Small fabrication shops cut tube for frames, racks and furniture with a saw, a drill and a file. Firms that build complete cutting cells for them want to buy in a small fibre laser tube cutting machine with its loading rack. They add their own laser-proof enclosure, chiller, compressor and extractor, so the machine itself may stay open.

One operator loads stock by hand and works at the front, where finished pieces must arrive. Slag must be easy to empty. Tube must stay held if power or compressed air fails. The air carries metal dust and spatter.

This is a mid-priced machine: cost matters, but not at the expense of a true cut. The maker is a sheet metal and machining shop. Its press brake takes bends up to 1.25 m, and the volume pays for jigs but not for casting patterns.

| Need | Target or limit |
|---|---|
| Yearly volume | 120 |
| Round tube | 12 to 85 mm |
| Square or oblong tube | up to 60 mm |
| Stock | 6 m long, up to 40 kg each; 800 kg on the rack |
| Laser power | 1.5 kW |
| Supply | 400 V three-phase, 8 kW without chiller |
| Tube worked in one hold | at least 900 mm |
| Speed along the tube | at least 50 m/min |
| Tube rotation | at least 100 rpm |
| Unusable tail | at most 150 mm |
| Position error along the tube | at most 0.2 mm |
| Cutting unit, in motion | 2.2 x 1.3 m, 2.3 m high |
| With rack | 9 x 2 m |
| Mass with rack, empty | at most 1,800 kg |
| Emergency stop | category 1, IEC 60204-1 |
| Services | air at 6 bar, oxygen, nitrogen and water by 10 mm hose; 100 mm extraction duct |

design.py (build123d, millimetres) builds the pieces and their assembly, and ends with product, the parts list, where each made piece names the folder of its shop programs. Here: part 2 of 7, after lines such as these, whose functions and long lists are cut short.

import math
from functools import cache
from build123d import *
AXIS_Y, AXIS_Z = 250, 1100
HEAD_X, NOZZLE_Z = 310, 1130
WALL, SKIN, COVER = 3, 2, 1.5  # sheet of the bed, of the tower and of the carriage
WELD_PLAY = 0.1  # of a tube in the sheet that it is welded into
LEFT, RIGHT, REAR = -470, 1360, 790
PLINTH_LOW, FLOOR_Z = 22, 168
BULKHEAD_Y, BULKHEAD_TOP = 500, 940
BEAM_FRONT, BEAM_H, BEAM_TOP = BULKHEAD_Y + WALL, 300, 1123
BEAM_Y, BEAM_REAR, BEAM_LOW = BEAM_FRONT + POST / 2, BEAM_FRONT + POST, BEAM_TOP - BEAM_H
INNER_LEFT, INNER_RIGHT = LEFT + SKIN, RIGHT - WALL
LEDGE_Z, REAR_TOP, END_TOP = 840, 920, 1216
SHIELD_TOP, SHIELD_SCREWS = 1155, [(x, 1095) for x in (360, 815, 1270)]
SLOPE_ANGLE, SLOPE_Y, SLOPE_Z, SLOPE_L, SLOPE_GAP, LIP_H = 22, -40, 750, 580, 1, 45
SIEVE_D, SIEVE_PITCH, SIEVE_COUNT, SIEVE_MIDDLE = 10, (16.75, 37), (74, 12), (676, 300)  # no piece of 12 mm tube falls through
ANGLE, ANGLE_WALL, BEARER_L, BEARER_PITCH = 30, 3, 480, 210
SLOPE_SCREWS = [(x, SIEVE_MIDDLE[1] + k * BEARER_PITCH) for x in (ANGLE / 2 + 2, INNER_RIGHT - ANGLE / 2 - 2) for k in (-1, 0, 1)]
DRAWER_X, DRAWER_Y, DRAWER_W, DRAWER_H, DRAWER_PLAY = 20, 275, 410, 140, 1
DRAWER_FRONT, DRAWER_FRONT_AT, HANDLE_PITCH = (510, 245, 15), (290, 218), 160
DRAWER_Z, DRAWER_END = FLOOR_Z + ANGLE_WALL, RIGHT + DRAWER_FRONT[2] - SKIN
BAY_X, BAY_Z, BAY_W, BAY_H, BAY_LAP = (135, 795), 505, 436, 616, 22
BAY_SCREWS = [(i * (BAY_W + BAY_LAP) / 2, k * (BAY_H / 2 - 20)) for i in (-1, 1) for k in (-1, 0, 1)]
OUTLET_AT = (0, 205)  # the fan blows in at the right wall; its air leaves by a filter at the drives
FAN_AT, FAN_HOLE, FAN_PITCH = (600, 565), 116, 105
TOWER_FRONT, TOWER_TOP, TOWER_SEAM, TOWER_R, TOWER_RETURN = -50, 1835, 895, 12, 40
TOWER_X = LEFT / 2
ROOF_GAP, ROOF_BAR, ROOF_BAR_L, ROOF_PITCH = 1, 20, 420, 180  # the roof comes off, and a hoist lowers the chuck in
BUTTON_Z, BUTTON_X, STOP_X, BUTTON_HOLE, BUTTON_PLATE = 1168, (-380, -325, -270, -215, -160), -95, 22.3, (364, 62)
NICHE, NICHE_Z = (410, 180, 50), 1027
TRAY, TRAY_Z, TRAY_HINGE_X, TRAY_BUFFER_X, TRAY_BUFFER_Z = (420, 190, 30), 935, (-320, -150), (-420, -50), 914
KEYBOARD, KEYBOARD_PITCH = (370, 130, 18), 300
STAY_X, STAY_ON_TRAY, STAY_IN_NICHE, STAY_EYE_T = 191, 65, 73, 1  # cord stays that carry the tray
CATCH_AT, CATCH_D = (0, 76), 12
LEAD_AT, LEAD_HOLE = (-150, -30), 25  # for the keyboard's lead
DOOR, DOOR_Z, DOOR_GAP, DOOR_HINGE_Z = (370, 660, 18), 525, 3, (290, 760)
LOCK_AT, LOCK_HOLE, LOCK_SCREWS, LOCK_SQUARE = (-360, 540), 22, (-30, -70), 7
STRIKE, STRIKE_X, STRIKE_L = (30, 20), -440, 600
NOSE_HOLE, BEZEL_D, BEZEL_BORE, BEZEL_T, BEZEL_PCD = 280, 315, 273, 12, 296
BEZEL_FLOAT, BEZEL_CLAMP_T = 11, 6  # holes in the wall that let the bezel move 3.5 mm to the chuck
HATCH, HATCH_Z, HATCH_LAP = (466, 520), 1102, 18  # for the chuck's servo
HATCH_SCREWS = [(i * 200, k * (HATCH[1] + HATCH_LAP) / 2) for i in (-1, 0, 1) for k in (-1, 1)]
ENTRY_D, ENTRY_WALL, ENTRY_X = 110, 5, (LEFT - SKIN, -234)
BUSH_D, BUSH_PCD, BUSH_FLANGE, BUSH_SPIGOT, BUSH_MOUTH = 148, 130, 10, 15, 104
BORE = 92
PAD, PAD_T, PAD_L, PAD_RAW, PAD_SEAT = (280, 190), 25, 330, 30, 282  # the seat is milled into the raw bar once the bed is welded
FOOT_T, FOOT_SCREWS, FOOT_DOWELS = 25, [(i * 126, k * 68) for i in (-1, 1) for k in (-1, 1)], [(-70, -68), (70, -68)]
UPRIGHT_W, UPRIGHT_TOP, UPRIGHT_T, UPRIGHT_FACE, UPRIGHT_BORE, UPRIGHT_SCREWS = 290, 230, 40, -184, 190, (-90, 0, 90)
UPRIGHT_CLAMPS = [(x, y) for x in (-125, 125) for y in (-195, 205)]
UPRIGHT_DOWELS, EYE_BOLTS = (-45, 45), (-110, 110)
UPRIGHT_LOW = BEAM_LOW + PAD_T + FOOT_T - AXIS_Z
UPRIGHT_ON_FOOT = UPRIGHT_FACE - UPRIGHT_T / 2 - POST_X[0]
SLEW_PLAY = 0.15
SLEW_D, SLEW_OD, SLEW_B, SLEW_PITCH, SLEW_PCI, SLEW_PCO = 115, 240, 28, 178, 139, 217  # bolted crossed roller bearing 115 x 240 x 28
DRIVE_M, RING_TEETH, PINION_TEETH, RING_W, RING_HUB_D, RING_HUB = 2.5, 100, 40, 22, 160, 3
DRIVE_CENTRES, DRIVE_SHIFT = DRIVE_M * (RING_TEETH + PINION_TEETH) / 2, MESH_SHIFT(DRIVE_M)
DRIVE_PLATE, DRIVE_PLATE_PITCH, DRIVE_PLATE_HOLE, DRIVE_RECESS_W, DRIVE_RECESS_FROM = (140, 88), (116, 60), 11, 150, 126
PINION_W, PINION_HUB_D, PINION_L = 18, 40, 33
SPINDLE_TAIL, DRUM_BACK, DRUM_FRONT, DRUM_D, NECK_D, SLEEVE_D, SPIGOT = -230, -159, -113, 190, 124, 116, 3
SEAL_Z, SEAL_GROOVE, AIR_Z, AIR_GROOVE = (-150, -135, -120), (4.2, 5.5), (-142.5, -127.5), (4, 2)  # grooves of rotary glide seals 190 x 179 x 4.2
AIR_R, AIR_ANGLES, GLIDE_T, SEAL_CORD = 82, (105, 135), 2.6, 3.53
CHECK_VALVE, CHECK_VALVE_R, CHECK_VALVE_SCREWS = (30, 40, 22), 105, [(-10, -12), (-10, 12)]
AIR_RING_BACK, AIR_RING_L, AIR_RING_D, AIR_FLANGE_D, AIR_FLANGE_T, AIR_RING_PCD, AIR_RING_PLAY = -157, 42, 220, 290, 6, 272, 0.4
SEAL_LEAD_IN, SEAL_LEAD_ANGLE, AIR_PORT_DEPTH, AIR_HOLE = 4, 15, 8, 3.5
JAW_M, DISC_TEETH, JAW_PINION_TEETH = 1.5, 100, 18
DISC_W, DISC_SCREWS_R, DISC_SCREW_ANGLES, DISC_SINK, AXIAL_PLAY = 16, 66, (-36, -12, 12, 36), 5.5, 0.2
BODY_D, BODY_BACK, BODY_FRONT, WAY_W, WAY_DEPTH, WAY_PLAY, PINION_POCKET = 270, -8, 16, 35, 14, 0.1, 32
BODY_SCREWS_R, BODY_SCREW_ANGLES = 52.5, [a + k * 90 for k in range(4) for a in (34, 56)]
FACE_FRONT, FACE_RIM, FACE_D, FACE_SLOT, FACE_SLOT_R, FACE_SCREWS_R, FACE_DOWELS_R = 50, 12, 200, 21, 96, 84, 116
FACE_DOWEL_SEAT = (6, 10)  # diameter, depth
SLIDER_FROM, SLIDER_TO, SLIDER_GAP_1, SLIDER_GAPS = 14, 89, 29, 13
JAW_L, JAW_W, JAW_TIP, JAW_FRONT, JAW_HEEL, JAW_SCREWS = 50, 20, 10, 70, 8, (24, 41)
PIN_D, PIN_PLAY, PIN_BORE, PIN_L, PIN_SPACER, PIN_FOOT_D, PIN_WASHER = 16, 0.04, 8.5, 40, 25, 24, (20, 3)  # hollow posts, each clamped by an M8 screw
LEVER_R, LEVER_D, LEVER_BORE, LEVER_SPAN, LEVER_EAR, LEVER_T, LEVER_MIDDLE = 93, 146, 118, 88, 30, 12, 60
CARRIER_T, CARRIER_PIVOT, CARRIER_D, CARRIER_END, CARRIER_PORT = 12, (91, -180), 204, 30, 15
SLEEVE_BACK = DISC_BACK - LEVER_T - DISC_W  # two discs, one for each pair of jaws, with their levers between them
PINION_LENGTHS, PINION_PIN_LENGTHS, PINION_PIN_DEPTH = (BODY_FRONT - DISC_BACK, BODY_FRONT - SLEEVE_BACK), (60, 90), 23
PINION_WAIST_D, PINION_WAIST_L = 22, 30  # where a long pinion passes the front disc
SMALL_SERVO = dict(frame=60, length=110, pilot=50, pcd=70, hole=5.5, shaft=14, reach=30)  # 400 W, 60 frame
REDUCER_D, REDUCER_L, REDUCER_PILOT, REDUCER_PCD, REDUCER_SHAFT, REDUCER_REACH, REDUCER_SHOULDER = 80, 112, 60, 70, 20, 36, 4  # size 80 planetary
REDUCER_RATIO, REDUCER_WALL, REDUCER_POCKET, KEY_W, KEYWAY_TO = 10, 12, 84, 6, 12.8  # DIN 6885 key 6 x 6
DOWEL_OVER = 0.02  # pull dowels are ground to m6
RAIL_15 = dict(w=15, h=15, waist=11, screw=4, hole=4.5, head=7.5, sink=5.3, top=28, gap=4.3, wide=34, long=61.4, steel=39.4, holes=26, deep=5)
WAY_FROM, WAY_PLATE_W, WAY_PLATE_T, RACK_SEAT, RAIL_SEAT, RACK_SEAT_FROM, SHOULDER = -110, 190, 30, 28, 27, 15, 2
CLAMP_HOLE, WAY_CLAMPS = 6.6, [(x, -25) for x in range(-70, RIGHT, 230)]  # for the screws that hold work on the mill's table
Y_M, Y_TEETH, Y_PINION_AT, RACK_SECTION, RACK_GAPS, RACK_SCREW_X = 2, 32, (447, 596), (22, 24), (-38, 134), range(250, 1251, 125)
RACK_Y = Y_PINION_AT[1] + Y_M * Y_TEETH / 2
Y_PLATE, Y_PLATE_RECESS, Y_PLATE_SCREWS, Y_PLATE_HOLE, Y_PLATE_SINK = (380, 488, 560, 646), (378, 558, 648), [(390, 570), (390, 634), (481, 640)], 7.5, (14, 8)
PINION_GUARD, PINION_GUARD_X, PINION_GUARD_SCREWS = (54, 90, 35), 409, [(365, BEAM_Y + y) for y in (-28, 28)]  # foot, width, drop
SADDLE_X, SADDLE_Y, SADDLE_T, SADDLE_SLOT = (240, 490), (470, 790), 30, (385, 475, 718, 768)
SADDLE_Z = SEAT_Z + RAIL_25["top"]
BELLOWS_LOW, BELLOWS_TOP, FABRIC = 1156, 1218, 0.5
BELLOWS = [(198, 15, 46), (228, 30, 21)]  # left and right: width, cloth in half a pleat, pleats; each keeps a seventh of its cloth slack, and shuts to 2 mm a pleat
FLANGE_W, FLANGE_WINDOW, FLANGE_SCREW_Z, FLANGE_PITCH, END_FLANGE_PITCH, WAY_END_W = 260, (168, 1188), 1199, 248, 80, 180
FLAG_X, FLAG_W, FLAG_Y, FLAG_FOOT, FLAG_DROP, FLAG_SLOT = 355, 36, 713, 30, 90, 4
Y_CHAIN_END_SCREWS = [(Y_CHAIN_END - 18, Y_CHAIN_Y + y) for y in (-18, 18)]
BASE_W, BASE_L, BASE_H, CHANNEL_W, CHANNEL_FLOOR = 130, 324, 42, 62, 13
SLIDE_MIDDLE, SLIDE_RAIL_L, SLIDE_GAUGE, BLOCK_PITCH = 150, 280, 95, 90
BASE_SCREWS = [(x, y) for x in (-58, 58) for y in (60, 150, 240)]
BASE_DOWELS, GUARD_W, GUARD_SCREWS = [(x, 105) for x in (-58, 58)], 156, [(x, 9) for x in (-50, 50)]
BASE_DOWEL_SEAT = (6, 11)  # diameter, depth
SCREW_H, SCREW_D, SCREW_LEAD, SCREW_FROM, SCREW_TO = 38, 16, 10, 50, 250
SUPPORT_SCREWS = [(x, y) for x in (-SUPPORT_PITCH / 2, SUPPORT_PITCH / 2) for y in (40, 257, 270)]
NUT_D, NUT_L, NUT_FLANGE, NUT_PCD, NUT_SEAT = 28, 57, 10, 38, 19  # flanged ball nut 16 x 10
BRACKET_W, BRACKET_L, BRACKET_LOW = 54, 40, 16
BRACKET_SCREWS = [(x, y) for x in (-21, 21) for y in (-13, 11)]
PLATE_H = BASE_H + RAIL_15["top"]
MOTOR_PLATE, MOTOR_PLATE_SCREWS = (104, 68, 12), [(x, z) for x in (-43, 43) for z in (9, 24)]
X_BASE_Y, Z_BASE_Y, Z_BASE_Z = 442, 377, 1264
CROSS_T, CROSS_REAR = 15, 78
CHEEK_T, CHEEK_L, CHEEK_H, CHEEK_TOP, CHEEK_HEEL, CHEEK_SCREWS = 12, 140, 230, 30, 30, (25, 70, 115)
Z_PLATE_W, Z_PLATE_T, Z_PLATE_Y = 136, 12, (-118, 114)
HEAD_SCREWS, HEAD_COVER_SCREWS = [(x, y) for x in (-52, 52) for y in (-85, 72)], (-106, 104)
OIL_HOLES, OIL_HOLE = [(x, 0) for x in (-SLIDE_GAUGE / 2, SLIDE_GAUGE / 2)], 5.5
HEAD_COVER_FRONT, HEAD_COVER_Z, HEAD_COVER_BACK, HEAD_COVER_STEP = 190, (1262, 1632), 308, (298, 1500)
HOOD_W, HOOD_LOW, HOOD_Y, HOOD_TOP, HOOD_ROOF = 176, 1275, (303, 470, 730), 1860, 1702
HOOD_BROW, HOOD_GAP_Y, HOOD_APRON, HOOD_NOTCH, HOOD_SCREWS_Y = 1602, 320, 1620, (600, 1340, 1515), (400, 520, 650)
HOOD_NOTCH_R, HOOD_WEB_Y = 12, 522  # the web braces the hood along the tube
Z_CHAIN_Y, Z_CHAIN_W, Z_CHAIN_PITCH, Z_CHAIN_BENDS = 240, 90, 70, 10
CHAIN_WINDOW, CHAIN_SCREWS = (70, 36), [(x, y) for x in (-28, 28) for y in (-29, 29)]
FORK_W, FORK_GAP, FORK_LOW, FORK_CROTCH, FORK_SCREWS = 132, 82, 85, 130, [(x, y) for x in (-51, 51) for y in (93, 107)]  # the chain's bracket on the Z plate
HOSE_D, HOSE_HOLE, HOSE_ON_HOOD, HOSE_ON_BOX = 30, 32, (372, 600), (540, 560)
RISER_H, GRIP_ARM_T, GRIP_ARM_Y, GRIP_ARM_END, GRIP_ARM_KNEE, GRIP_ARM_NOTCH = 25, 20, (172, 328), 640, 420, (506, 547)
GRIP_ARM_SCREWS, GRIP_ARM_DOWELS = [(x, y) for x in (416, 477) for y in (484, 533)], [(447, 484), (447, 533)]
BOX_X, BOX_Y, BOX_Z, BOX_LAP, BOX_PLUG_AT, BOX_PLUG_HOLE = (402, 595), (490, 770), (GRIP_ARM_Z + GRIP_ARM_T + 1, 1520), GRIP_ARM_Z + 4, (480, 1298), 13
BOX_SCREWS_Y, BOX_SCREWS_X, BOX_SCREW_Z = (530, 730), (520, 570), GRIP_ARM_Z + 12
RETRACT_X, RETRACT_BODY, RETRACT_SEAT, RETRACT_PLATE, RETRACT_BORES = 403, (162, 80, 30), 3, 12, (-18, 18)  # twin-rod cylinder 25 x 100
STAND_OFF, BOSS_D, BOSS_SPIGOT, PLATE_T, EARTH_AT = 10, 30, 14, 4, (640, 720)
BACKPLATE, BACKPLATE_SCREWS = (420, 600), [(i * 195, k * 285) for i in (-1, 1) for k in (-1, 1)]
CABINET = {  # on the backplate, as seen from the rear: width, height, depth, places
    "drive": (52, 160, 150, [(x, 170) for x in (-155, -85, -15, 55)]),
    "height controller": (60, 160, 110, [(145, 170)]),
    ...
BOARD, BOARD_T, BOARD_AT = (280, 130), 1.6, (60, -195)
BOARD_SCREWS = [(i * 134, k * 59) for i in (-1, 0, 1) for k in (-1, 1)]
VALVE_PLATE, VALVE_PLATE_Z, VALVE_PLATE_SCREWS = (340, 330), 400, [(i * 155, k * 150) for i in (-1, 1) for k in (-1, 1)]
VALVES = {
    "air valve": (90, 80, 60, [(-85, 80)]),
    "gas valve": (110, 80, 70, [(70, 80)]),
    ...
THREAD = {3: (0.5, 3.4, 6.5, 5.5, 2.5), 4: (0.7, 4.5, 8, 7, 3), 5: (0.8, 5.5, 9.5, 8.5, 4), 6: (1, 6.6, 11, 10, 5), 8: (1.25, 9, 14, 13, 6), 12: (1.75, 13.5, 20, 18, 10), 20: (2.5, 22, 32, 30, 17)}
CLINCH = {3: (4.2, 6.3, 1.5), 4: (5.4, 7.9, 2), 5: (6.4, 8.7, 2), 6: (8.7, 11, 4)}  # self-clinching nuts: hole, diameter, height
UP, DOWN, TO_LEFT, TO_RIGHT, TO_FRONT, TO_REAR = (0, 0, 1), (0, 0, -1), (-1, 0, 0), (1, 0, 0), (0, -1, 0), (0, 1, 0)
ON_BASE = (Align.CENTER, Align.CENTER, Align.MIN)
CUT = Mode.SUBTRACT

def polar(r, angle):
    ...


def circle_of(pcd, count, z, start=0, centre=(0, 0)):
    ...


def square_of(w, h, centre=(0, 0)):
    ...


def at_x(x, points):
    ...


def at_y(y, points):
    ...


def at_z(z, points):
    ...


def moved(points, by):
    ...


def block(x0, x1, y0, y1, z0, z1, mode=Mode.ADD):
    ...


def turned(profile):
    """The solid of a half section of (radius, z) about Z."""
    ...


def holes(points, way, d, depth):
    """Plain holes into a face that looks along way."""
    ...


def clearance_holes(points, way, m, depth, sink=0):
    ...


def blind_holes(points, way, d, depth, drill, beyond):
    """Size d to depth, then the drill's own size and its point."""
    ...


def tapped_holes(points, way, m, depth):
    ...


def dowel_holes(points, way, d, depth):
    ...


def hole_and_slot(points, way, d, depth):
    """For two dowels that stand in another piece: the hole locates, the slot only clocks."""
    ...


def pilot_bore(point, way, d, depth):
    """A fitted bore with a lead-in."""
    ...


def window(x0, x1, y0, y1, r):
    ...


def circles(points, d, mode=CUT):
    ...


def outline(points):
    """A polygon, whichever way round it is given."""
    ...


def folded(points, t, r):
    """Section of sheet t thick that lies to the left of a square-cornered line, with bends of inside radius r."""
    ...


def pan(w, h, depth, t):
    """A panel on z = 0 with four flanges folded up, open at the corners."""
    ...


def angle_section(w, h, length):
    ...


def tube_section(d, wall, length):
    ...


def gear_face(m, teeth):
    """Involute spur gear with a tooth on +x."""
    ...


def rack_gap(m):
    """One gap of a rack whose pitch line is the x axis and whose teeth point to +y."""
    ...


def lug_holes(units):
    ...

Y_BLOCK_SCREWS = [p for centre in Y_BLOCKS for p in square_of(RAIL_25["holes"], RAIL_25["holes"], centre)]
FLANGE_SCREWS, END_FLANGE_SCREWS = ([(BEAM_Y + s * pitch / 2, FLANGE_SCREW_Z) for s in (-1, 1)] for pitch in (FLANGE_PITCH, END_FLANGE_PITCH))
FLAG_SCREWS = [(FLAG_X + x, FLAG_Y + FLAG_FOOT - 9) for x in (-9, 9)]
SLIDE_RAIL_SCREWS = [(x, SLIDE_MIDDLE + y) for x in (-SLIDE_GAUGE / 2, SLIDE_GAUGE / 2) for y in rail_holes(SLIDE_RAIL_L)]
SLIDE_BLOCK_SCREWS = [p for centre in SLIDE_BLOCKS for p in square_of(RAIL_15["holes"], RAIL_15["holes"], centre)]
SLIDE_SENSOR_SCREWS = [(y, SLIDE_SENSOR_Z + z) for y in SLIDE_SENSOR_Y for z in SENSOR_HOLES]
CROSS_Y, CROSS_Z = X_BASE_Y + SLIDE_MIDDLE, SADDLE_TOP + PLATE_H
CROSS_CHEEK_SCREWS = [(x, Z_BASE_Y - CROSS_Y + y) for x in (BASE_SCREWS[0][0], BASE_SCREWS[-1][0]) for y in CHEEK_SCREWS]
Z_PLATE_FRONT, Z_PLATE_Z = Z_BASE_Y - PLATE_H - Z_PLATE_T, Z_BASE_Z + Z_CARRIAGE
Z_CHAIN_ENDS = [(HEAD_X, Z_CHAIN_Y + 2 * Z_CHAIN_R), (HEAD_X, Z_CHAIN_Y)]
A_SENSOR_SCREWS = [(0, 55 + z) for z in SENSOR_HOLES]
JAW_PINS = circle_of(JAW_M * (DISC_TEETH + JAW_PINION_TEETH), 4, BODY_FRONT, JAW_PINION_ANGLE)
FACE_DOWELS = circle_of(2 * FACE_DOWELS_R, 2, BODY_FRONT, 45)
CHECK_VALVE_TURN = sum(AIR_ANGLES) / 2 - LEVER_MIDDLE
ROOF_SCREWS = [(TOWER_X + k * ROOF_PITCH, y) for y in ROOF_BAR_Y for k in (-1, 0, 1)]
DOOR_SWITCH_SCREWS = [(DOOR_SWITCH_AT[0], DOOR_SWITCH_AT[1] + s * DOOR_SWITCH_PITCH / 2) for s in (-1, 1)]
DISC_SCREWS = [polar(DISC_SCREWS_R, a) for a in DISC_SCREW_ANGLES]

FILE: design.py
def make_tower_left_side():
    front = TOWER_FRONT + TOWER_RETURN
    with BuildPart() as side:
        with BuildSketch():
            outline([(front, FLOOR_Z), (REAR, FLOOR_Z), (REAR, REAR_TOP), (BEAM_REAR + 4, REAR_TOP), (BEAM_REAR + 4, BEAM_TOP), (BEAM_FRONT, BEAM_TOP), (BEAM_FRONT, TOWER_TOP), (front, TOWER_TOP)])
            with Locations((AXIS_Y, HATCH_Z)):
                RectangleRounded(*HATCH, 6, mode=CUT)
            circles(moved(HATCH_SCREWS, (AXIS_Y, HATCH_Z)), CLINCH[4][0])
        extrude(amount=SKIN)
    return side.part


def make_tower_roof():
    inset = SKIN + ROOF_GAP
    with BuildPart() as roof:
        with BuildSketch() as plan:
            outline([(LEFT + inset, TOWER_FRONT + inset), (-inset, TOWER_FRONT + inset), (-inset, BULKHEAD_Y - ROOF_GAP), (LEFT + inset, BULKHEAD_Y - ROOF_GAP)])
            fillet(plan.vertices().group_by(Axis.Y)[0], TOWER_R - inset)
            circles(ROOF_SCREWS, THREAD[5][1])
        extrude(amount=SKIN)
    return roof.part


def make_roof_bearer():
    with BuildPart() as bearer:
        Box(ROOF_BAR_L, ROOF_BAR, ROOF_BAR, align=ON_BASE)
        tapped_holes([(k * ROOF_PITCH, 0, ROOF_BAR) for k in (-1, 0, 1)], UP, 5, 11)
    return bearer.part


def make_niche():
    with BuildPart() as niche:
        pan(*NICHE, SKIN)
        holes(at_z(0, [(-STAY_X, STAY_IN_NICHE), (STAY_X, STAY_IN_NICHE), CATCH_AT]), DOWN, CLINCH[4][0], SKIN)
        holes([(*LEAD_AT, 0)], DOWN, LEAD_HOLE, SKIN)
    return niche.part


def make_door_strike():
    with BuildPart() as strike:
        angle_section(*STRIKE, STRIKE_L)
        clearance_holes([(x - STRIKE_X, 0, DOOR_Z + STRIKE_L / 2 - z) for x, z in DOOR_SWITCH_SCREWS], TO_FRONT, 3, ANGLE_WALL)
    return strike.part


def make_door():
    """Its face lies on z = 0; its y points down."""
    x, y = LOCK_AT[0] - TOWER_X, DOOR_Z - LOCK_AT[1]
    with BuildPart() as door:
        pan(*DOOR, COVER)
        holes([(x, y, 0)], DOWN, LOCK_HOLE, COVER)
        clearance_holes([(x, y - z, 0) for z in LOCK_SCREWS], DOWN, 4, COVER)
    return door.part


def make_keyboard_tray():
    with BuildPart() as tray:
        pan(*TRAY, COVER)
        clearance_holes([(s * KEYBOARD_PITCH / 2, 0, 0) for s in (-1, 1)], DOWN, 4, COVER)
        holes([(s * STAY_X, STAY_ON_TRAY, 0) for s in (-1, 1)], DOWN, CLINCH[4][0], COVER)
    return tray.part


def make_button_plate():
    with BuildPart() as plate:
        with BuildSketch():
            RectangleRounded(*BUTTON_PLATE, 4)
            circles([(x - TOWER_X, 0) for x in (*BUTTON_X, STOP_X)], BUTTON_HOLE)
        extrude(amount=COVER)
    return plate.part


def make_hatch_cover():
    with BuildPart() as cover:
        with BuildSketch():
            RectangleRounded(HATCH[0] + 2 * HATCH_LAP, HATCH[1] + 2 * HATCH_LAP, 8)
            circles([(0, AXIS_Z - HATCH_Z)], ENTRY_D + WELD_PLAY)
            circles(HATCH_SCREWS, THREAD[4][1])
            circles([p[:2] for p in circle_of(BUSH_PCD, 4, 0, 45, (0, AXIS_Z - HATCH_Z))], CLINCH[4][0])
        extrude(amount=SKIN)
    return cover.part


def make_entry_tube():  # leads the stock past the motor into the spindle
    with BuildPart() as tube:
        tube_section(ENTRY_D, ENTRY_WALL, ENTRY_X[1] - ENTRY_X[0])
    return tube.part


# ================================================================ covers of the bed
def make_beam_shield():
    with BuildPart() as shield:
        with BuildSketch():
            outline([(1, BULKHEAD_TOP + 1), (INNER_RIGHT - 1, BULKHEAD_TOP + 1), (INNER_RIGHT - 1, SHIELD_TOP), (1, SHIELD_TOP)])
            circles(SHIELD_SCREWS, THREAD[6][1])
        extrude(amount=WALL)
    return shield.part


def make_slope():
    """Its top lies on z = 0; y runs up the slope from the lip."""
    edge = Wire.make_polygon([(SLOPE_GAP, 0), (RIGHT, 0), (RIGHT, SLOPE_L), (SLOPE_GAP, SLOPE_L)])
    sieve = [Pos(*SIEVE_MIDDLE) * place * Wire.make_circle(SIEVE_D / 2) for place in GridLocations(*SIEVE_PITCH, *SIEVE_COUNT).local_locations]
    screws = [Pos(*p) * Wire.make_circle(THREAD[5][1] / 2) for p in SLOPE_SCREWS]
    with BuildPart() as slope:
        extrude(Face(edge, sieve + screws), amount=WALL, dir=DOWN)
    return slope.part


def make_slope_lip():  # welded on, since the slope is longer than the brake
    with BuildPart() as lip:
        block(SLOPE_GAP, RIGHT, -LIP_H, 0, 0, WALL)
    return lip.part


def make_drawer_pan():
    length = DRAWER_END - DRAWER_X
    with BuildPart() as bottom:
        section = folded([(0, DRAWER_H), (0, 0), (length, 0), (length, DRAWER_H)], SKIN, SKIN)
        extrude(Plane.XZ * section, amount=DRAWER_W / 2 - SKIN, both=True)
        clearance_holes([(length, DRAWER_FRONT_AT[0] - DRAWER_Y + s * HANDLE_PITCH / 2, 75) for s in (-1, 1)], TO_RIGHT, 6, SKIN)
    return bottom.part


def make_drawer_side():
    with BuildPart() as side:
        with BuildSketch() as view:
            Rectangle(DRAWER_END - DRAWER_X, DRAWER_H, align=Align.MIN)
            fillet(view.vertices().group_by(Axis.Y)[0], 2 * SKIN)
        extrude(amount=SKIN)
    return side.part


def make_drawer_front():
    with BuildPart() as front:
        pan(*DRAWER_FRONT, SKIN)
        clearance_holes([(s * HANDLE_PITCH / 2, DRAWER_FRONT_AT[1] - DRAWER_Z - 75, 0) for s in (-1, 1)], DOWN, 6, SKIN)
    return front.part


def bay_sheet():
    with BuildSketch() as sheet:
        RectangleRounded(BAY_W + 2 * BAY_LAP, BAY_H + 2 * BAY_LAP - 10, 8)
        circles(BAY_SCREWS, THREAD[5][1])
    return sheet.sketch


def make_bay_cover():
    with BuildPart() as cover:
        extrude(bay_sheet(), amount=SKIN)
        holes([(*OUTLET_AT, SKIN)], UP, FAN_HOLE, SKIN)
        holes(at_z(SKIN, square_of(FAN_PITCH, FAN_PITCH, OUTLET_AT)), UP, CLINCH[4][0], SKIN)
    return cover.part


def make_source_cover():
    with BuildPart() as cover:
        extrude(bay_sheet(), amount=SKIN)
    return cover.part


def make_backplate():
    with BuildPart() as plate:
        with BuildSketch():
            RectangleRounded(*BACKPLATE, 5)
            circles(BACKPLATE_SCREWS, THREAD[6][1])
            circles(lug_holes(CABINET), 4)
            circles(moved(BOARD_SCREWS, BOARD_AT), 3)
        extrude(amount=PLATE_T)
    return plate.part


def make_valve_plate():
    with BuildPart() as plate:
        with BuildSketch():
            RectangleRounded(*VALVE_PLATE, 5)
            circles(VALVE_PLATE_SCREWS, THREAD[6][1])
            circles(lug_holes(VALVES), 4)
        extrude(amount=PLATE_T)
    return plate.part


def make_interface_board():
    with BuildPart() as board:
        with BuildSketch():
            Rectangle(*BOARD)
            circles(BOARD_SCREWS, 3.2)
        extrude(amount=BOARD_T)
    return board.part


# ================================================================ chuck
def reducer_seat(centre):
    """Pilot and screw holes in the plate of a size 80 reducer, which stands on z = REDUCER_WALL."""
    pilot_bore((*centre, REDUCER_WALL), UP, REDUCER_PILOT, REDUCER_WALL)
    clearance_holes(circle_of(REDUCER_PCD, 4, REDUCER_WALL, 45, centre), UP, 6, REDUCER_WALL)


def make_chuck_drive_plate():  # slides on the upright to set the mesh
    with BuildPart() as plate:
        Box(*DRIVE_PLATE, REDUCER_WALL, align=ON_BASE)
        reducer_seat((0, 0))
        holes(at_z(REDUCER_WALL, square_of(*DRIVE_PLATE_PITCH)), UP, 8, REDUCER_WALL)
    return plate.part


def make_chuck_foot():
    with BuildPart() as foot:
        Box(*PAD, FOOT_T, align=ON_BASE)
        clearance_holes(at_z(FOOT_T, FOOT_SCREWS), UP, 12, FOOT_T)
        holes(at_z(FOOT_T, FOOT_DOWELS), UP, 8, FOOT_T)
        holes([(x, UPRIGHT_ON_FOOT, FOOT_T) for x in UPRIGHT_DOWELS], UP, 8, FOOT_T)  # reamed on into the upright while the two are screwed together; they stay a pair
        clearance_holes([(x, UPRIGHT_ON_FOOT, 0) for x in UPRIGHT_SCREWS], DOWN, 12, FOOT_T, 13)
        tapped_holes(at_z(FOOT_T, A_SENSOR_SCREWS), UP, 3, 8)
    return foot.part


def drive_recess():
    """Room for the drive plate, open at the upright's top."""
    with BuildSketch() as recess:
        with Locations((0, DRIVE_RECESS_FROM)):
            RectangleRounded(DRIVE_RECESS_W, UPRIGHT_TOP + 12 - DRIVE_RECESS_FROM, 10, align=(Align.CENTER, Align.MIN))
    return recess.sketch


def make_chuck_upright():
    with BuildPart() as upright:
        with BuildSketch() as view:
            outline([(-UPRIGHT_W / 2, UPRIGHT_LOW), (UPRIGHT_W / 2, UPRIGHT_LOW), (UPRIGHT_W / 2, UPRIGHT_TOP), (-UPRIGHT_W / 2, UPRIGHT_TOP)])
            Circle(UPRIGHT_BORE / 2, mode=CUT)
        extrude(amount=-UPRIGHT_T)
        pilot_bore((0, 0, 0), UP, SLEW_OD + SLEW_PLAY, SLEW_B)
        holes(circle_of(SLEW_PCO, 12, -SLEW_B), UP, 8, UPRIGHT_T - SLEW_B)
        tapped_holes(circle_of(AIR_RING_PCD, 4, 0, 45), UP, 6, 16)
        dowel_holes(circle_of(AIR_RING_PCD, 2, 0), UP, 8, 17)
        extrude(drive_recess(), amount=-REDUCER_WALL, mode=CUT)
        holes([(0, DRIVE_CENTRES, 0)], UP, REDUCER_POCKET, UPRIGHT_T)
        holes(at_z(0, square_of(*DRIVE_PLATE_PITCH, (0, DRIVE_CENTRES))), UP, DRIVE_PLATE_HOLE, UPRIGHT_T)
        holes(at_z(0, UPRIGHT_CLAMPS), UP, CLAMP_HOLE, UPRIGHT_T)
        tapped_holes([(x, UPRIGHT_LOW, -UPRIGHT_T / 2) for x in UPRIGHT_SCREWS], TO_FRONT, 12, 26)
        dowel_holes([(x, UPRIGHT_LOW, -UPRIGHT_T / 2) for x in UPRIGHT_DOWELS], TO_FRONT, 8, 17)
        tapped_holes([(x, UPRIGHT_TOP, -UPRIGHT_T / 2) for x in EYE_BOLTS], TO_REAR, 12, 24)
    return upright.part


SPINDLE_OUTSIDE = [(SLEW_D / 2 - 0.01, SPINDLE_TAIL), (SLEW_D / 2 - 0.01, DRUM_BACK), (DRUM_D / 2, DRUM_BACK), (DRUM_D / 2, DRUM_FRONT), (NECK_D / 2, DRUM_FRONT),
                   (NECK_D / 2, SLEEVE_BACK), (SLEEVE_D / 2 - 0.03, SLEEVE_BACK), (SLEEVE_D / 2 - 0.03, BODY_BACK + SPIGOT)]
SPINDLE_GROOVES = [(z, *SEAL_GROOVE) for z in SEAL_Z] + [(z, *AIR_GROOVE) for z in AIR_Z]
LEAD_IN = 0.8


def broken(line, side):
    """An outer (1) or inner (-1) line of (radius, z), back to front, with a lead-in at both ends."""
    (r0, z0), (r1, z1) = line[0], line[-1]
    return [(r0 - side * LEAD_IN, z0), (r0, z0 + LEAD_IN), *line[1:-1], (r1, z1 - LEAD_IN), (r1 - side * LEAD_IN, z1)]


def ring_profile(outside, inside):
    return broken(outside, 1), broken(inside, -1)


def ring(profile):
    outside, inside = profile
    add(turned(outside + inside[::-1]))


BUSH_SEAT = ENTRY_D / 2 - ENTRY_WALL - 0.5  # free in the raw tube
ENTRY_BUSH = (broken([(BUSH_D / 2, -BUSH_FLANGE), (BUSH_D / 2, 0), (BUSH_SEAT, 0), (BUSH_SEAT, BUSH_SPIGOT)], 1),
              [(BUSH_MOUTH / 2, -BUSH_FLANGE), (BORE / 2, 0), (BORE / 2, BUSH_SPIGOT - LEAD_IN), (BORE / 2 + LEAD_IN, BUSH_SPIGOT)])


def make_entry_bush():  # a soft funnel for the stock
    with BuildPart() as bush:
        ring(ENTRY_BUSH)
        clearance_holes(circle_of(BUSH_PCD, 4, -BUSH_FLANGE, 45), DOWN, 4, BUSH_FLANGE)
    return bush.part


SPINDLE = ring_profile(SPINDLE_OUTSIDE, [(BORE / 2, SPINDLE_TAIL), (BORE / 2, BODY_BACK + SPIGOT)])


def make_spindle():
    with BuildPart() as spindle:
        ring(SPINDLE)
        for z, width, depth in SPINDLE_GROOVES:
            add(turned([(DRUM_D / 2 - depth, z - width / 2), (DRUM_D, z - width / 2), (DRUM_D, z + width / 2), (DRUM_D / 2 - depth, z + width / 2)]), mode=CUT)
        clearance_holes(circle_of(SLEW_PCI, 12, DRUM_FRONT), UP, 8, DRUM_FRONT - DRUM_BACK)
        tapped_holes([(*polar(BODY_SCREWS_R, a), BODY_BACK + SPIGOT) for a in BODY_SCREW_ANGLES], UP, 5, 12)
        for angle, z in zip(AIR_ANGLES, AIR_Z):  # from each air groove to a port in the drum's face
            blind_holes([(*polar(AIR_R, angle), DRUM_FRONT)], UP, 8, 8, 8 - THREAD[8][0], DRUM_FRONT - z - 8 + 3)
            holes([(*polar(DRUM_D / 2, angle), z)], (*polar(1, angle), 0), AIR_HOLE, DRUM_D / 2 - AIR_R)
    return spindle.part


AIR_BORE_R = (DRUM_D + AIR_RING_PLAY) / 2
AIR_RING = (broken([(AIR_FLANGE_D / 2, 0), (AIR_FLANGE_D / 2, AIR_FLANGE_T), (AIR_RING_D / 2, AIR_FLANGE_T), (AIR_RING_D / 2, AIR_RING_L)], 1),
            [(AIR_BORE_R + SEAL_LEAD_IN * math.tan(math.radians(SEAL_LEAD_ANGLE)), 0), (AIR_BORE_R, SEAL_LEAD_IN), (AIR_BORE_R, AIR_RING_L - LEAD_IN), (AIR_BORE_R + LEAD_IN, AIR_RING_L)])
AIR_PORTS = [((*polar(AIR_RING_D / 2, a), z - AIR_RING_BACK), (*polar(1, a), 0)) for a, z in zip((-70, -110), AIR_Z)]


def make_air_ring():  # two dowels centre it on the drum; only small holes break into the bore that the seals pass
    with BuildPart() as air:
        ring(AIR_RING)
        clearance_holes(circle_of(AIR_RING_PCD, 4, AIR_FLANGE_T, 45), UP, 6, AIR_FLANGE_T)
        holes(circle_of(AIR_RING_PCD, 2, AIR_FLANGE_T), UP, 8, AIR_FLANGE_T)
        for point, way in AIR_PORTS:
            tapped_holes([point], way, 8, AIR_PORT_DEPTH)
            holes([point], way, AIR_HOLE, (AIR_RING_D - DRUM_D) / 2 + 2)
    return air.part


def gear_blank(m, teeth, bore, z0, z1, hub=None):
    """hub: diameter and length of a boss behind the teeth."""
    tip, back = m * (teeth / 2 + 1), z0 - hub[1] if hub else z0
    boss = [(hub[0] / 2 - LEAD_IN, back), (hub[0] / 2, back + LEAD_IN), (hub[0] / 2, z0)] if hub else []
    return [*boss, (tip, z0), (tip, z1)], broken([(bore / 2, back), (bore / 2, z1)], -1)


def gear(blank, m, teeth):
    """The blank's hub and bore, with the teeth over its full diameter."""
    outside, inside = blank
    root = m * (teeth / 2 - 1.25)
    rim = [z for r, z in outside if r > root]
    extrude(Plane.XY.offset(min(rim)) * gear_face(m, teeth), amount=max(rim) - min(rim), dir=UP)
    if hub := [(r, z) for r, z in outside if r < root]:
        add(turned([(0, hub[0][1]), *hub, (0, hub[-1][1])]))
    add(turned([(0, inside[0][1]), *inside, (0, inside[-1][1])]), mode=CUT)


RING_GEAR = gear_blank(DRIVE_M, RING_TEETH, SLEW_D, RING_HUB, RING_HUB + RING_W, (RING_HUB_D, RING_HUB))
DRIVE_PINION = gear_blank(DRIVE_M, PINION_TEETH, REDUCER_SHAFT, PINION_L - PINION_W, PINION_L, (PINION_HUB_D, PINION_L - PINION_W))
JAW_DISC = gear_blank(JAW_M, DISC_TEETH, SLEEVE_D, 0, DISC_W - AXIAL_PLAY)
JAW_PINION, LONG_JAW_PINION = (gear_blank(JAW_M, JAW_PINION_TEETH, PIN_D + DOWEL_OVER + PIN_PLAY, 0, length - AXIAL_PLAY) for length in PINION_LENGTHS)
PINION_WAIST = (DISC_W + PINION_WAIST_L / 2, PINION_WAIST_L, (JAW_M * (JAW_PINION_TEETH + 2) - PINION_WAIST_D) / 2)  # middle, length, depth


def make_ring_gear():  # straight teeth
    with BuildPart() as wheel:
        gear(RING_GEAR, DRIVE_M, RING_TEETH)
        clearance_holes(circle_of(SLEW_PCI, 12, RING_HUB + RING_W), UP, 8, RING_HUB + RING_W)
    return wheel.part


def make_drive_pinion():
    with BuildPart() as pinion:
        gear(DRIVE_PINION, DRIVE_M, PINION_TEETH)
        block(0, KEYWAY_TO, -KEY_W / 2, KEY_W / 2, 0, PINION_L, CUT)
    return pinion.part


def make_jaw_disc():
    with BuildPart() as disc:
        gear(JAW_DISC, JAW_M, DISC_TEETH)
        clearance_holes(at_z(DISC_W - AXIAL_PLAY, DISC_SCREWS), UP, 5, DISC_W, DISC_SINK)
    return disc.part


def make_jaw_pinion():
    with BuildPart() as pinion:
        gear(JAW_PINION, JAW_M, JAW_PINION_TEETH)
    return pinion.part


def make_long_jaw_pinion():  # reaches the rear disc
    z, length, _ = PINION_WAIST
    with BuildPart() as pinion:
        gear(LONG_JAW_PINION, JAW_M, JAW_PINION_TEETH)
        add(turned([(PINION_WAIST_D / 2, z - length / 2), (PINION_POCKET, z - length / 2), (PINION_POCKET, z + length / 2), (PINION_WAIST_D / 2, z + length / 2)]), mode=CUT)
    return pinion.part


def two_armed(hub, bore, end, tip):
    """A ring with two opposite arms, tangent to it, that end at tip and its mirror image."""
    reach, heading = math.hypot(*tip), math.degrees(math.atan2(tip[1], tip[0]))
    spread = math.degrees(math.acos((hub - end) / 2 / reach))
    with BuildSketch() as view:
        Circle(hub / 2)
        for turn in (heading, heading + 180):
            x, y = polar(reach, turn)
            circles([(x, y)], end, Mode.ADD)
            outline([polar(hub / 2, turn - spread), *moved([polar(end / 2, turn - spread), polar(end / 2, turn + spread)], (x, y)), polar(hub / 2, turn + spread)])
            circles([(x, y)], 8)  # M8 for the pivot
        Circle(bore / 2, mode=CUT)
    return view.sketch


def make_jaw_lever():  # a sector, so that both levers swing in one plane
    with BuildPart() as lever:
        with BuildSketch() as view:
            Circle(LEVER_D / 2)
            Polygon((0, 0), polar(LEVER_D, -LEVER_SPAN / 2), polar(LEVER_D, LEVER_SPAN / 2), align=None, mode=Mode.INTERSECT)
            SlotCenterPoint(((LEVER_R + LEVER_BORE / 2) / 2, 0), (LEVER_R, 0), LEVER_EAR)
            Circle(LEVER_BORE / 2, mode=CUT)
            fillet([v for v in view.vertices() if v.X < LEVER_D / 2], 3)
        extrude(amount=LEVER_T)
        holes([(LEVER_R, 0, LEVER_T)], UP, 8, LEVER_T)
        holes(at_z(LEVER_T, DISC_SCREWS), UP, 5, LEVER_T)
    return lever.part


def make_cylinder_carrier():
    with BuildPart() as carrier:
        extrude(two_armed(CARRIER_D, NECK_D + 0.6, CARRIER_END, CARRIER_PIVOT), amount=CARRIER_T)
        clearance_holes(circle_of(SLEW_PCI, 12, CARRIER_T), UP, 8, CARRIER_T)
        holes([(*polar(AIR_R, a - LEVER_MIDDLE), CARRIER_T) for a in AIR_ANGLES], UP, CARRIER_PORT, CARRIER_T)
        holes([(Rot(0, 0, CHECK_VALVE_TURN) * Pos(CHECK_VALVE_R + x, y, CARRIER_T)).position for x, y in CHECK_VALVE_SCREWS], UP, 4, CARRIER_T)
    return carrier.part


PIVOT_POST = ring_profile([(PIN_FOOT_D / 2, 0), (PIN_FOOT_D / 2, PIN_SPACER), ((PIN_D - PIN_PLAY) / 2, PIN_SPACER), ((PIN_D - PIN_PLAY) / 2, PIN_L)], [(PIN_BORE / 2, 0), (PIN_BORE / 2, PIN_L)])


def make_pivot_post():  # its wide foot takes the moment of a cylinder's eye
    with BuildPart() as post:
        ring(PIVOT_POST)
    return post.part


CHUCK_BODY = ring_profile([(BODY_D / 2, BODY_BACK), (BODY_D / 2, BODY_FRONT)], [(SLEEVE_D / 2, BODY_BACK), (SLEEVE_D / 2, BODY_BACK + SPIGOT), (BORE / 2, BODY_BACK + SPIGOT), (BORE / 2, BODY_FRONT)])


def make_chuck_body():
    with BuildPart() as body:
        ring(CHUCK_BODY)
        with Locations((0, 0, BODY_FRONT - WAY_DEPTH)), PolarLocations(0, 2, angular_range=180):  # four jaw ways
            Box(2 * BODY_D, WAY_W + WAY_PLAY, WAY_DEPTH, align=ON_BASE, mode=CUT)
        holes(JAW_PINS, UP, PINION_POCKET, BODY_FRONT - BODY_BACK)
        clearance_holes([(*polar(BODY_SCREWS_R, a), BODY_FRONT) for a in BODY_SCREW_ANGLES], UP, 5, BODY_FRONT - BODY_BACK, 6)
        holes(circle_of(2 * FACE_SCREWS_R, 4, BODY_FRONT, 45), UP, 8, BODY_FRONT - BODY_BACK)
        dowel_holes(FACE_DOWELS, UP, 6, 12)
    return body.part


CHUCK_FACE = ([(BODY_D / 2 - LEAD_IN, BODY_FRONT), (BODY_D / 2, BODY_FRONT + LEAD_IN), (BODY_D / 2, BODY_FRONT + FACE_RIM), (FACE_D / 2, FACE_FRONT)],
              [(BORE / 2 + LEAD_IN, BODY_FRONT), (BORE / 2, BODY_FRONT + LEAD_IN), (BORE / 2, FACE_FRONT - LEAD_IN), (BORE / 2 + LEAD_IN, FACE_FRONT)])


def make_chuck_face():
    with BuildPart() as face:
        ring(CHUCK_FACE)
        with BuildSketch(Plane.XY.offset(BODY_FRONT)):
            with PolarLocations(0, 2, angular_range=180):
                SlotCenterToCenter(2 * FACE_SLOT_R, FACE_SLOT)
        extrude(amount=FACE_FRONT - BODY_FRONT, mode=CUT)
        clearance_holes(circle_of(2 * FACE_SCREWS_R, 4, FACE_FRONT, 45), UP, 8, FACE_FRONT - BODY_FRONT, 9)
        dowel_holes(JAW_PINS, DOWN, PIN_D, PINION_PIN_DEPTH)
        hole_and_slot(FACE_DOWELS, DOWN, *FACE_DOWEL_SEAT)
    return face.part


SLIDER_T = WAY_DEPTH - WAY_PLAY


def make_jaw_slider():  # x from the jaw's tip outward
    with BuildPart() as slider:
        block(SLIDER_FROM, SLIDER_TO, -WAY_W / 2, WAY_W / 2, 0, SLIDER_T)
        with BuildSketch():
            with Locations(*[(SLIDER_GAP_1 + k * math.pi * JAW_M, WAY_W / 2 - JAW_M) for k in range(SLIDER_GAPS)]):
                add(rack_gap(JAW_M))
        extrude(amount=SLIDER_T, mode=CUT)
        holes([(x, 0, SLIDER_T) for x in JAW_SCREWS], UP, 6, SLIDER_T)
    return slider.part


JAW_H = JAW_FRONT - BODY_FRONT

def make_top_jaw():
    taper = (JAW_W - JAW_TIP) / 2
    with BuildPart() as jaw:
        with BuildSketch() as plan:
            outline([(0, -JAW_TIP / 2), (taper, -JAW_W / 2), (JAW_L, -JAW_W / 2), (JAW_L, JAW_W / 2), (taper, JAW_W / 2), (0, JAW_TIP / 2)])
        extrude(amount=JAW_H)
        extrude(plan.sketch, amount=-JAW_HEEL)
        block(SLIDER_FROM, JAW_L, -JAW_W, JAW_W, -JAW_HEEL, 0, CUT)  # the heel bears on the slider's end and sets the tip's radius
        clearance_holes([(x, 0, JAW_H) for x in JAW_SCREWS], UP, 6, JAW_H, 6.5)
    return jaw.part


BEZEL = ring_profile([(BEZEL_D / 2, 0), (BEZEL_D / 2, BEZEL_T)], [(BEZEL_BORE / 2, 0), (BEZEL_BORE / 2, BEZEL_T)])


def make_chuck_bezel():
    with BuildPart() as bezel:
        ring(BEZEL)
        clearance_holes(circle_of(BEZEL_PCD, 6, BEZEL_T, 30), UP, 4, BEZEL_T, 4.5)
    return bezel.part


def make_bezel_clamp():  # behind the tower's wall
    with BuildPart() as clamp:
        tube_section(BEZEL_D, (BEZEL_D - NOSE_HOLE) / 2, BEZEL_CLAMP_T)
        holes(circle_of(BEZEL_PCD, 6, BEZEL_CLAMP_T, 30), UP, 4, BEZEL_CLAMP_T)
    return clamp.part


# ================================================================ carriage
def saddle_recess():
    """Room for the drive plate, open at the saddle's right end."""
    left, front, rear = Y_PLATE_RECESS
    with BuildSketch() as recess:
        with Locations((left, front)):
            RectangleRounded(SADDLE_X[1] + 12 - left, rear - front, 10, align=Align.MIN)
    return recess.sketch


def make_saddle():
    with BuildPart() as saddle:
        with BuildSketch():
            outline([(SADDLE_X[0], SADDLE_Y[0]), (SADDLE_X[1], SADDLE_Y[0]), (SADDLE_X[1], SADDLE_Y[1]), (SADDLE_X[0], SADDLE_Y[1])])
            window(*SADDLE_SLOT, 10)
        extrude(amount=SADDLE_T)
        clearance_holes(at_z(SADDLE_T, Y_BLOCK_SCREWS), UP, 6, SADDLE_T, 21)
        extrude(saddle_recess(), amount=REDUCER_WALL, mode=CUT)
        holes([(*Y_PINION_AT, SADDLE_T)], UP, REDUCER_POCKET - 2, SADDLE_T)
        holes(at_z(SADDLE_T, Y_PLATE_SCREWS), UP, Y_PLATE_HOLE, SADDLE_T)
        holes(at_z(SADDLE_T, Y_PLATE_SCREWS), UP, *Y_PLATE_SINK)
        dowel_holes(at_z(SADDLE_T, moved(BASE_DOWELS, (HEAD_X, X_BASE_Y))), UP, 6, 11)
        tapped_holes(at_z(SADDLE_T, moved(BASE_SCREWS, (HEAD_X, X_BASE_Y))), UP, 5, 12)
        tapped_holes(at_z(SADDLE_T, GRIP_ARM_SCREWS), UP, 8, 17)
        dowel_holes(at_z(SADDLE_T, GRIP_ARM_DOWELS), UP, 6, 12)
        tapped_holes(at_z(0, FLAG_SCREWS + PINION_GUARD_SCREWS), DOWN, 4, 10)
        clearance_holes(at_z(SADDLE_T, Y_CHAIN_END_SCREWS), UP, 4, SADDLE_T, 22)
        for x, way in zip(SADDLE_X, (TO_LEFT, TO_RIGHT)):
            tapped_holes(at_x(x, moved(FLANGE_SCREWS, (0, -SADDLE_Z))), way, 3, 7)
    return saddle.part


def make_saddle_drive_plate():  # slides under the saddle to set the mesh
    with BuildPart() as plate:
        with BuildSketch():
            with Locations((Y_PLATE[0], Y_PLATE[2])):
                RectangleRounded(Y_PLATE[1] - Y_PLATE[0], Y_PLATE[3] - Y_PLATE[2], 8, align=Align.MIN)
        extrude(amount=REDUCER_WALL)
        reducer_seat(Y_PINION_AT)
        holes(at_z(REDUCER_WALL, Y_PLATE_SCREWS), UP, 6, REDUCER_WALL)
    return plate.part


def make_bellows_flange():  # its screws lie outside the bellows
    with BuildPart() as flange:
        with BuildSketch():
            with Locations((0, BELLOWS_TOP - SADDLE_Z)):
                Rectangle(BELLOWS[1][0], BELLOWS_TOP - BELLOWS_LOW, align=(Align.CENTER, Align.MAX))
                Rectangle(FLANGE_W, BELLOWS_TOP - FLANGE_WINDOW[1], align=(Align.CENTER, Align.MAX))
            window(-FLANGE_WINDOW[0] / 2, FLANGE_WINDOW[0] / 2, -SADDLE_T * 2, FLANGE_WINDOW[1] - SADDLE_Z, 2)
            circles(moved(FLANGE_SCREWS, (-BEAM_Y, -SADDLE_Z)), THREAD[3][1])
        extrude(amount=SKIN)
    return flange.part


def end_flange(width):
    """The fixed end of a bellows, screwed from outside the wall that it lies against."""
    with BuildSketch() as flange:
        with Locations((BEAM_Y, (BELLOWS_LOW + BELLOWS_TOP) / 2)):
            Rectangle(width, BELLOWS_TOP - BELLOWS_LOW)
        circles(END_FLANGE_SCREWS, 4)
    return flange.sketch


def make_left_end_flange():
    with BuildPart() as flange:
        extrude(end_flange(BELLOWS[0][0]), amount=WALL)
    return flange.part


def make_right_end_flange():
    with BuildPart() as flange:
        extrude(end_flange(BELLOWS[1][0]), amount=WALL)
    return flange.part


def make_switch_flag():
    with BuildPart() as flag:
        extrude(Plane.YZ * folded([(FLAG_FOOT, 0), (0, 0), (0, -FLAG_DROP)], SKIN, SKIN), amount=FLAG_W / 2, both=True)
        with BuildSketch():  # slots set its gap to the switches
            with Locations(*moved(FLAG_SCREWS, (-FLAG_X, -FLAG_Y))):
                SlotCenterToCenter(FLAG_SLOT, THREAD[4][1], rotation=90)
        extrude(amount=-SKIN, mode=CUT)
    return flag.part


def make_pinion_guard():  # keeps fingers that come in between the blocks off the Y pinion
    """x = 0 on its face toward the pinion, y = 0 on the beam's middle, z = 0 under the saddle."""
    foot, width, drop = PINION_GUARD
    beside_rack, over_rack = RACK_Y - Y_M - 2 - BEAM_Y, BEAM_TOP + RACK_SEAT + RACK_SECTION[1] + 2 - SADDLE_Z
    with BuildPart() as guard:
        extrude(Plane.XZ * folded([(0, -drop), (0, 0), (-foot, 0)], SKIN, SKIN), amount=width / 2, both=True)
        block(-2 * SKIN, SKIN, beside_rack, width, -2 * drop, over_rack, CUT)
        holes([(0, Y_PINION_AT[1] - BEAM_Y, -20)], TO_RIGHT, 8, SKIN)  # for the pinion's oil line
        clearance_holes(at_z(0, moved(PINION_GUARD_SCREWS, (-PINION_GUARD_X, -BEAM_Y))), UP, 4, SKIN)
    return guard.part


def make_slide_base():
    shoulder = (SLIDE_GAUGE - RAIL_15["w"]) / 2
    with BuildPart() as base:
        block(-BASE_W / 2, BASE_W / 2, 0, BASE_L, 0, BASE_H)
        block(-shoulder, shoulder, 0, BASE_L, BASE_H, BASE_H + SHOULDER)
        block(-CHANNEL_W / 2, CHANNEL_W / 2, 0, BASE_L, CHANNEL_FLOOR, BASE_H + SHOULDER, CUT)
        tapped_holes(at_z(BASE_H, SLIDE_RAIL_SCREWS), UP, 4, 12)
        clearance_holes(at_z(BASE_H, BASE_SCREWS), UP, 5, BASE_H, 7)
        holes(at_z(CHANNEL_FLOOR, SUPPORT_SCREWS), UP, 6, CHANNEL_FLOOR)
        tapped_holes(at_y(BASE_L, MOTOR_PLATE_SCREWS), TO_REAR, 6, 15)
        tapped_holes(at_y(0, GUARD_SCREWS), TO_FRONT, 4, 9)
        hole_and_slot(at_z(0, BASE_DOWELS), DOWN, *BASE_DOWEL_SEAT)
        tapped_holes(at_x(BASE_W / 2, SLIDE_SENSOR_SCREWS), TO_RIGHT, 3, 7)
    return base.part


def make_slide_guard():  # shuts the module's end that looks at the cut
    with BuildPart() as guard:
        with BuildSketch():
            RectangleRounded(GUARD_W, MOTOR_PLATE[1], 3, align=(Align.CENTER, Align.MIN))
            circles(GUARD_SCREWS, THREAD[4][1])
        extrude(amount=COVER)
    return guard.part


def make_motor_plate():  # takes a 60 frame servo
    width, height, t = MOTOR_PLATE
    with BuildPart() as plate:
        block(-width / 2, width / 2, 0, height, 0, t)
        pilot_bore((0, SCREW_H, 0), DOWN, SMALL_SERVO["pilot"], t)
        holes(circle_of(SMALL_SERVO["pcd"], 4, t, 45, (0, SCREW_H)), UP, 5, t)
        clearance_holes(at_z(t, MOTOR_PLATE_SCREWS), UP, 6, t)
    return plate.part


def make_nut_bracket():  # z along the screw, the nut's flange on z = 0
    top = PLATE_H - SCREW_H
    with BuildPart() as bracket:
        block(-BRACKET_W / 2, BRACKET_W / 2, BRACKET_LOW - SCREW_H, top, 0, BRACKET_L)
        pilot_bore((0, 0, 0), DOWN, NUT_D, BRACKET_L)
        tapped_holes(circle_of(NUT_PCD, 4, 0, 45), DOWN, 5, 12)
        tapped_holes([(x, top, NUT_SEAT - y) for x, y in BRACKET_SCREWS], TO_REAR, 5, 12)
    return bracket.part


def slide_plate_holes(t):
    clearance_holes(at_z(t, SLIDE_BLOCK_SCREWS), UP, 4, t, t - 7.5)
    clearance_holes(at_z(t, BRACKET_SCREWS), UP, 5, t, t - 6.5)
    holes(at_z(t, OIL_HOLES), UP, OIL_HOLE, t)


def make_cross_plate():
    half = HOOD_W / 2 - COVER
    with BuildPart() as plate:
        block(-half, half, Z_BASE_Y - CROSS_Y, CROSS_REAR, 0, CROSS_T)
        slide_plate_holes(CROSS_T)
        clearance_holes(at_z(0, CROSS_CHEEK_SCREWS), DOWN, 6, CROSS_T, 7)
        for side, way in ((-1, TO_LEFT), (1, TO_RIGHT)):
            tapped_holes([(side * half, y - CROSS_Y, CROSS_T / 2) for y in HOOD_SCREWS_Y], way, 4, 9)
    return plate.part


def make_cheek():
    foot = CROSS_Z + CROSS_T - Z_BASE_Z
    with BuildPart() as cheek:
        with BuildSketch():
            outline([(0, 0), (CHEEK_L, 0), (CHEEK_L, CHEEK_HEEL), (CHEEK_TOP, CHEEK_H), (0, CHEEK_H)])
        extrude(amount=CHEEK_T)
        tapped_holes([(x, 0, CHEEK_T / 2) for x in CHEEK_SCREWS], TO_FRONT, 6, 15)
        tapped_holes([(0, y - foot, CHEEK_T / 2) for x, y in BASE_SCREWS[:3]], TO_LEFT, 5, 12)
        dowel_holes([(0, BASE_DOWELS[0][1] - foot, CHEEK_T / 2)], TO_LEFT, 6, 11)
    return cheek.part


def make_z_plate():
    with BuildPart() as plate:
        block(-Z_PLATE_W / 2, Z_PLATE_W / 2, *Z_PLATE_Y, 0, Z_PLATE_T)
        slide_plate_holes(Z_PLATE_T)
        holes(at_z(Z_PLATE_T, HEAD_SCREWS), UP, 6, Z_PLATE_T)
        holes(at_z(Z_PLATE_T, FORK_SCREWS), UP, 5, Z_PLATE_T)
        for side, way in ((-1, TO_LEFT), (1, TO_RIGHT)):
            tapped_holes([(side * Z_PLATE_W / 2, y, Z_PLATE_T / 2) for y in HEAD_COVER_SCREWS], way, 4, 8)
    return plate.part


def make_chain_bracket():  # carries the chain over the head, so that the cover comes off alone
    """x = 0 on the nozzle, y = 0 on the Z plate's face, z = 0 on its top."""
    reach, drop = Z_PLATE_FRONT - HEAD_COVER_FRONT - 2 * COVER, HEAD_COVER_Z[1] - Z_PLATE_Z
    chain = (0, Z_CHAIN_Y - Z_PLATE_FRONT)
    with BuildPart() as bracket:
        extrude(Plane.YZ * folded([(0, FORK_LOW - drop), (0, 0), (-reach, 0)], WALL, WALL), amount=FORK_W / 2, both=True)
        with BuildSketch():
            with Locations(chain):
                RectangleRounded(*CHAIN_WINDOW, 5)
            circles(moved(CHAIN_SCREWS, chain), CLINCH[3][0], Mode.ADD)
        extrude(amount=-WALL, mode=CUT)
        with BuildSketch(Plane.XZ):
            with Locations((0, FORK_CROTCH - drop)):
                RectangleRounded(FORK_GAP, drop, 3, align=(Align.CENTER, Align.MAX))
            circles(moved(FORK_SCREWS, (0, -drop)), THREAD[5][1], Mode.ADD)
        extrude(amount=WALL, mode=CUT)
    return bracket.part


def make_head_cover():
    """x = 0 on the nozzle, y = 0 on its front, z = 0 on its top."""
    half, height = Z_PLATE_W / 2 + COVER, HEAD_COVER_Z[1] - HEAD_COVER_Z[0]
    depth, step = HEAD_COVER_BACK - HEAD_COVER_FRONT, HEAD_COVER_STEP[0] - HEAD_COVER_FRONT
    with BuildPart() as cover:
        extrude(folded([(-half, depth), (-half, 0), (half, 0), (half, depth)], COVER, COVER), amount=height, dir=DOWN)
        block(-half, half, step, depth, HEAD_COVER_STEP[1] - HEAD_COVER_Z[1], 0, CUT)
        clearance_holes([(half, Z_PLATE_FRONT + Z_PLATE_T / 2 - HEAD_COVER_FRONT, Z_PLATE_Z + y - HEAD_COVER_Z[1]) for y in HEAD_COVER_SCREWS], TO_RIGHT, 4, 2 * half)
    return cover.part


NOTCH_WINDOW = (HOOD_NOTCH[0], HOOD_Y[2] + 2 * HOOD_NOTCH_R, *HOOD_NOTCH[1:])


def hood_side(notched):
    front, step, rear = HOOD_Y
    with BuildSketch() as side:
        outline([(HOOD_GAP_Y, HOOD_LOW), (rear, HOOD_LOW), (rear, HOOD_ROOF), (step, HOOD_ROOF), (step, HOOD_TOP), (front, HOOD_TOP), (front, HOOD_BROW), (HOOD_GAP_Y, HOOD_BROW)])
        fillet([side.vertices().sort_by_distance(p)[0] for p in ((front, HOOD_TOP, 0), (rear, HOOD_ROOF, 0))], 2 * COVER)
        circles([(y, CROSS_Z + CROSS_T / 2) for y in HOOD_SCREWS_Y], THREAD[4][1])
        if notched:
            window(*NOTCH_WINDOW, HOOD_NOTCH_R)
    return side.sketch


def make_hood_left_side():
    with BuildPart() as side:
        extrude(hood_side(False), amount=COVER)
    return side.part


def make_hood_right_side():  # fibre and hoses come in by the notch
    with BuildPart() as side:
        extrude(hood_side(True), amount=COVER)
    return side.part


def make_hood_web():
    with BuildPart() as web:
        block(COVER - HOOD_W / 2, HOOD_W / 2 - COVER, CROSS_Z + CROSS_T + 2, HOOD_APRON, 0, COVER)
    return web.part


def make_hood_cap():
    with BuildPart() as cap:
        section = folded([(HOOD_Y[1], HOOD_TOP), (HOOD_Y[0], HOOD_TOP), (HOOD_Y[0], HOOD_BROW)], COVER, COVER)
        extrude(Plane.YZ * section, amount=HOOD_W / 2 - COVER, both=True)
    return cap.part


def make_hood_roof():
    chain = (0, Z_CHAIN_ENDS[0][1])
    with BuildPart() as roof:
        section = folded([(HOOD_Y[2], HOOD_APRON), (HOOD_Y[2], HOOD_ROOF), (HOOD_Y[1], HOOD_ROOF), (HOOD_Y[1], HOOD_TOP - COVER)], COVER, COVER)
        extrude(Plane.YZ * section, amount=HOOD_W / 2 - COVER, both=True)
        with BuildSketch(Plane.XY.offset(HOOD_ROOF)):
            with Locations(chain):
                RectangleRounded(*CHAIN_WINDOW, 5)
            circles(moved(CHAIN_SCREWS, chain), CLINCH[3][0], Mode.ADD)
            circles([(HOSE_ON_HOOD[0] - HEAD_X, HOSE_ON_HOOD[1])], HOSE_HOLE + 0.5, Mode.ADD)
        extrude(amount=-COVER, mode=CUT)
    return roof.part


def make_motor_box():
    """Open toward the hood; its side and back reach down over the gripper arm's edge."""
    (left, right), (front, rear), (low, top) = BOX_X, BOX_Y, BOX_Z
    with BuildPart() as box:
        section = folded([(left, front), (right, front), (right, rear), (left, rear)], COVER, COVER)
        extrude(Plane.XY.offset(BOX_LAP) * section, amount=top - BOX_LAP)
        block(left, right, front, front + 20, BOX_LAP, low, CUT)
        holes([(BOX_PLUG_AT[0], front, BOX_PLUG_AT[1])], TO_FRONT, BOX_PLUG_HOLE, COVER)
        clearance_holes([(right, y, BOX_SCREW_Z) for y in BOX_SCREWS_Y], TO_RIGHT, 4, COVER)
        clearance_holes([(x, rear, BOX_SCREW_Z) for x in BOX_SCREWS_X], TO_REAR, 4, COVER)
    return box.part


def make_motor_box_lid():
    (left, right), (front, rear) = BOX_X, BOX_Y
    with BuildPart() as lid:
        with BuildSketch() as plan:
            outline([(left, front + COVER), (right - COVER, front + COVER), (right - COVER, rear - COVER), (left, rear - COVER)])
            fillet(plan.vertices().group_by(Axis.X)[-1], COVER + 0.5)
            circles([HOSE_ON_BOX], HOSE_HOLE + 0.5)
        extrude(amount=COVER)
    return lid.part


def make_arm_riser():
    with BuildPart() as riser:
        block(BOX_X[0], SADDLE_X[1], SADDLE_Y[0], GRIP_ARM_NOTCH[1], 0, RISER_H)
        clearance_holes(at_z(RISER_H, GRIP_ARM_SCREWS), UP, 8, RISER_H)
        holes(at_z(RISER_H, GRIP_ARM_DOWELS), UP, 6, RISER_H)
    return riser.part


RETRACT_SEAT_W = RETRACT_BODY[1] + 0.2
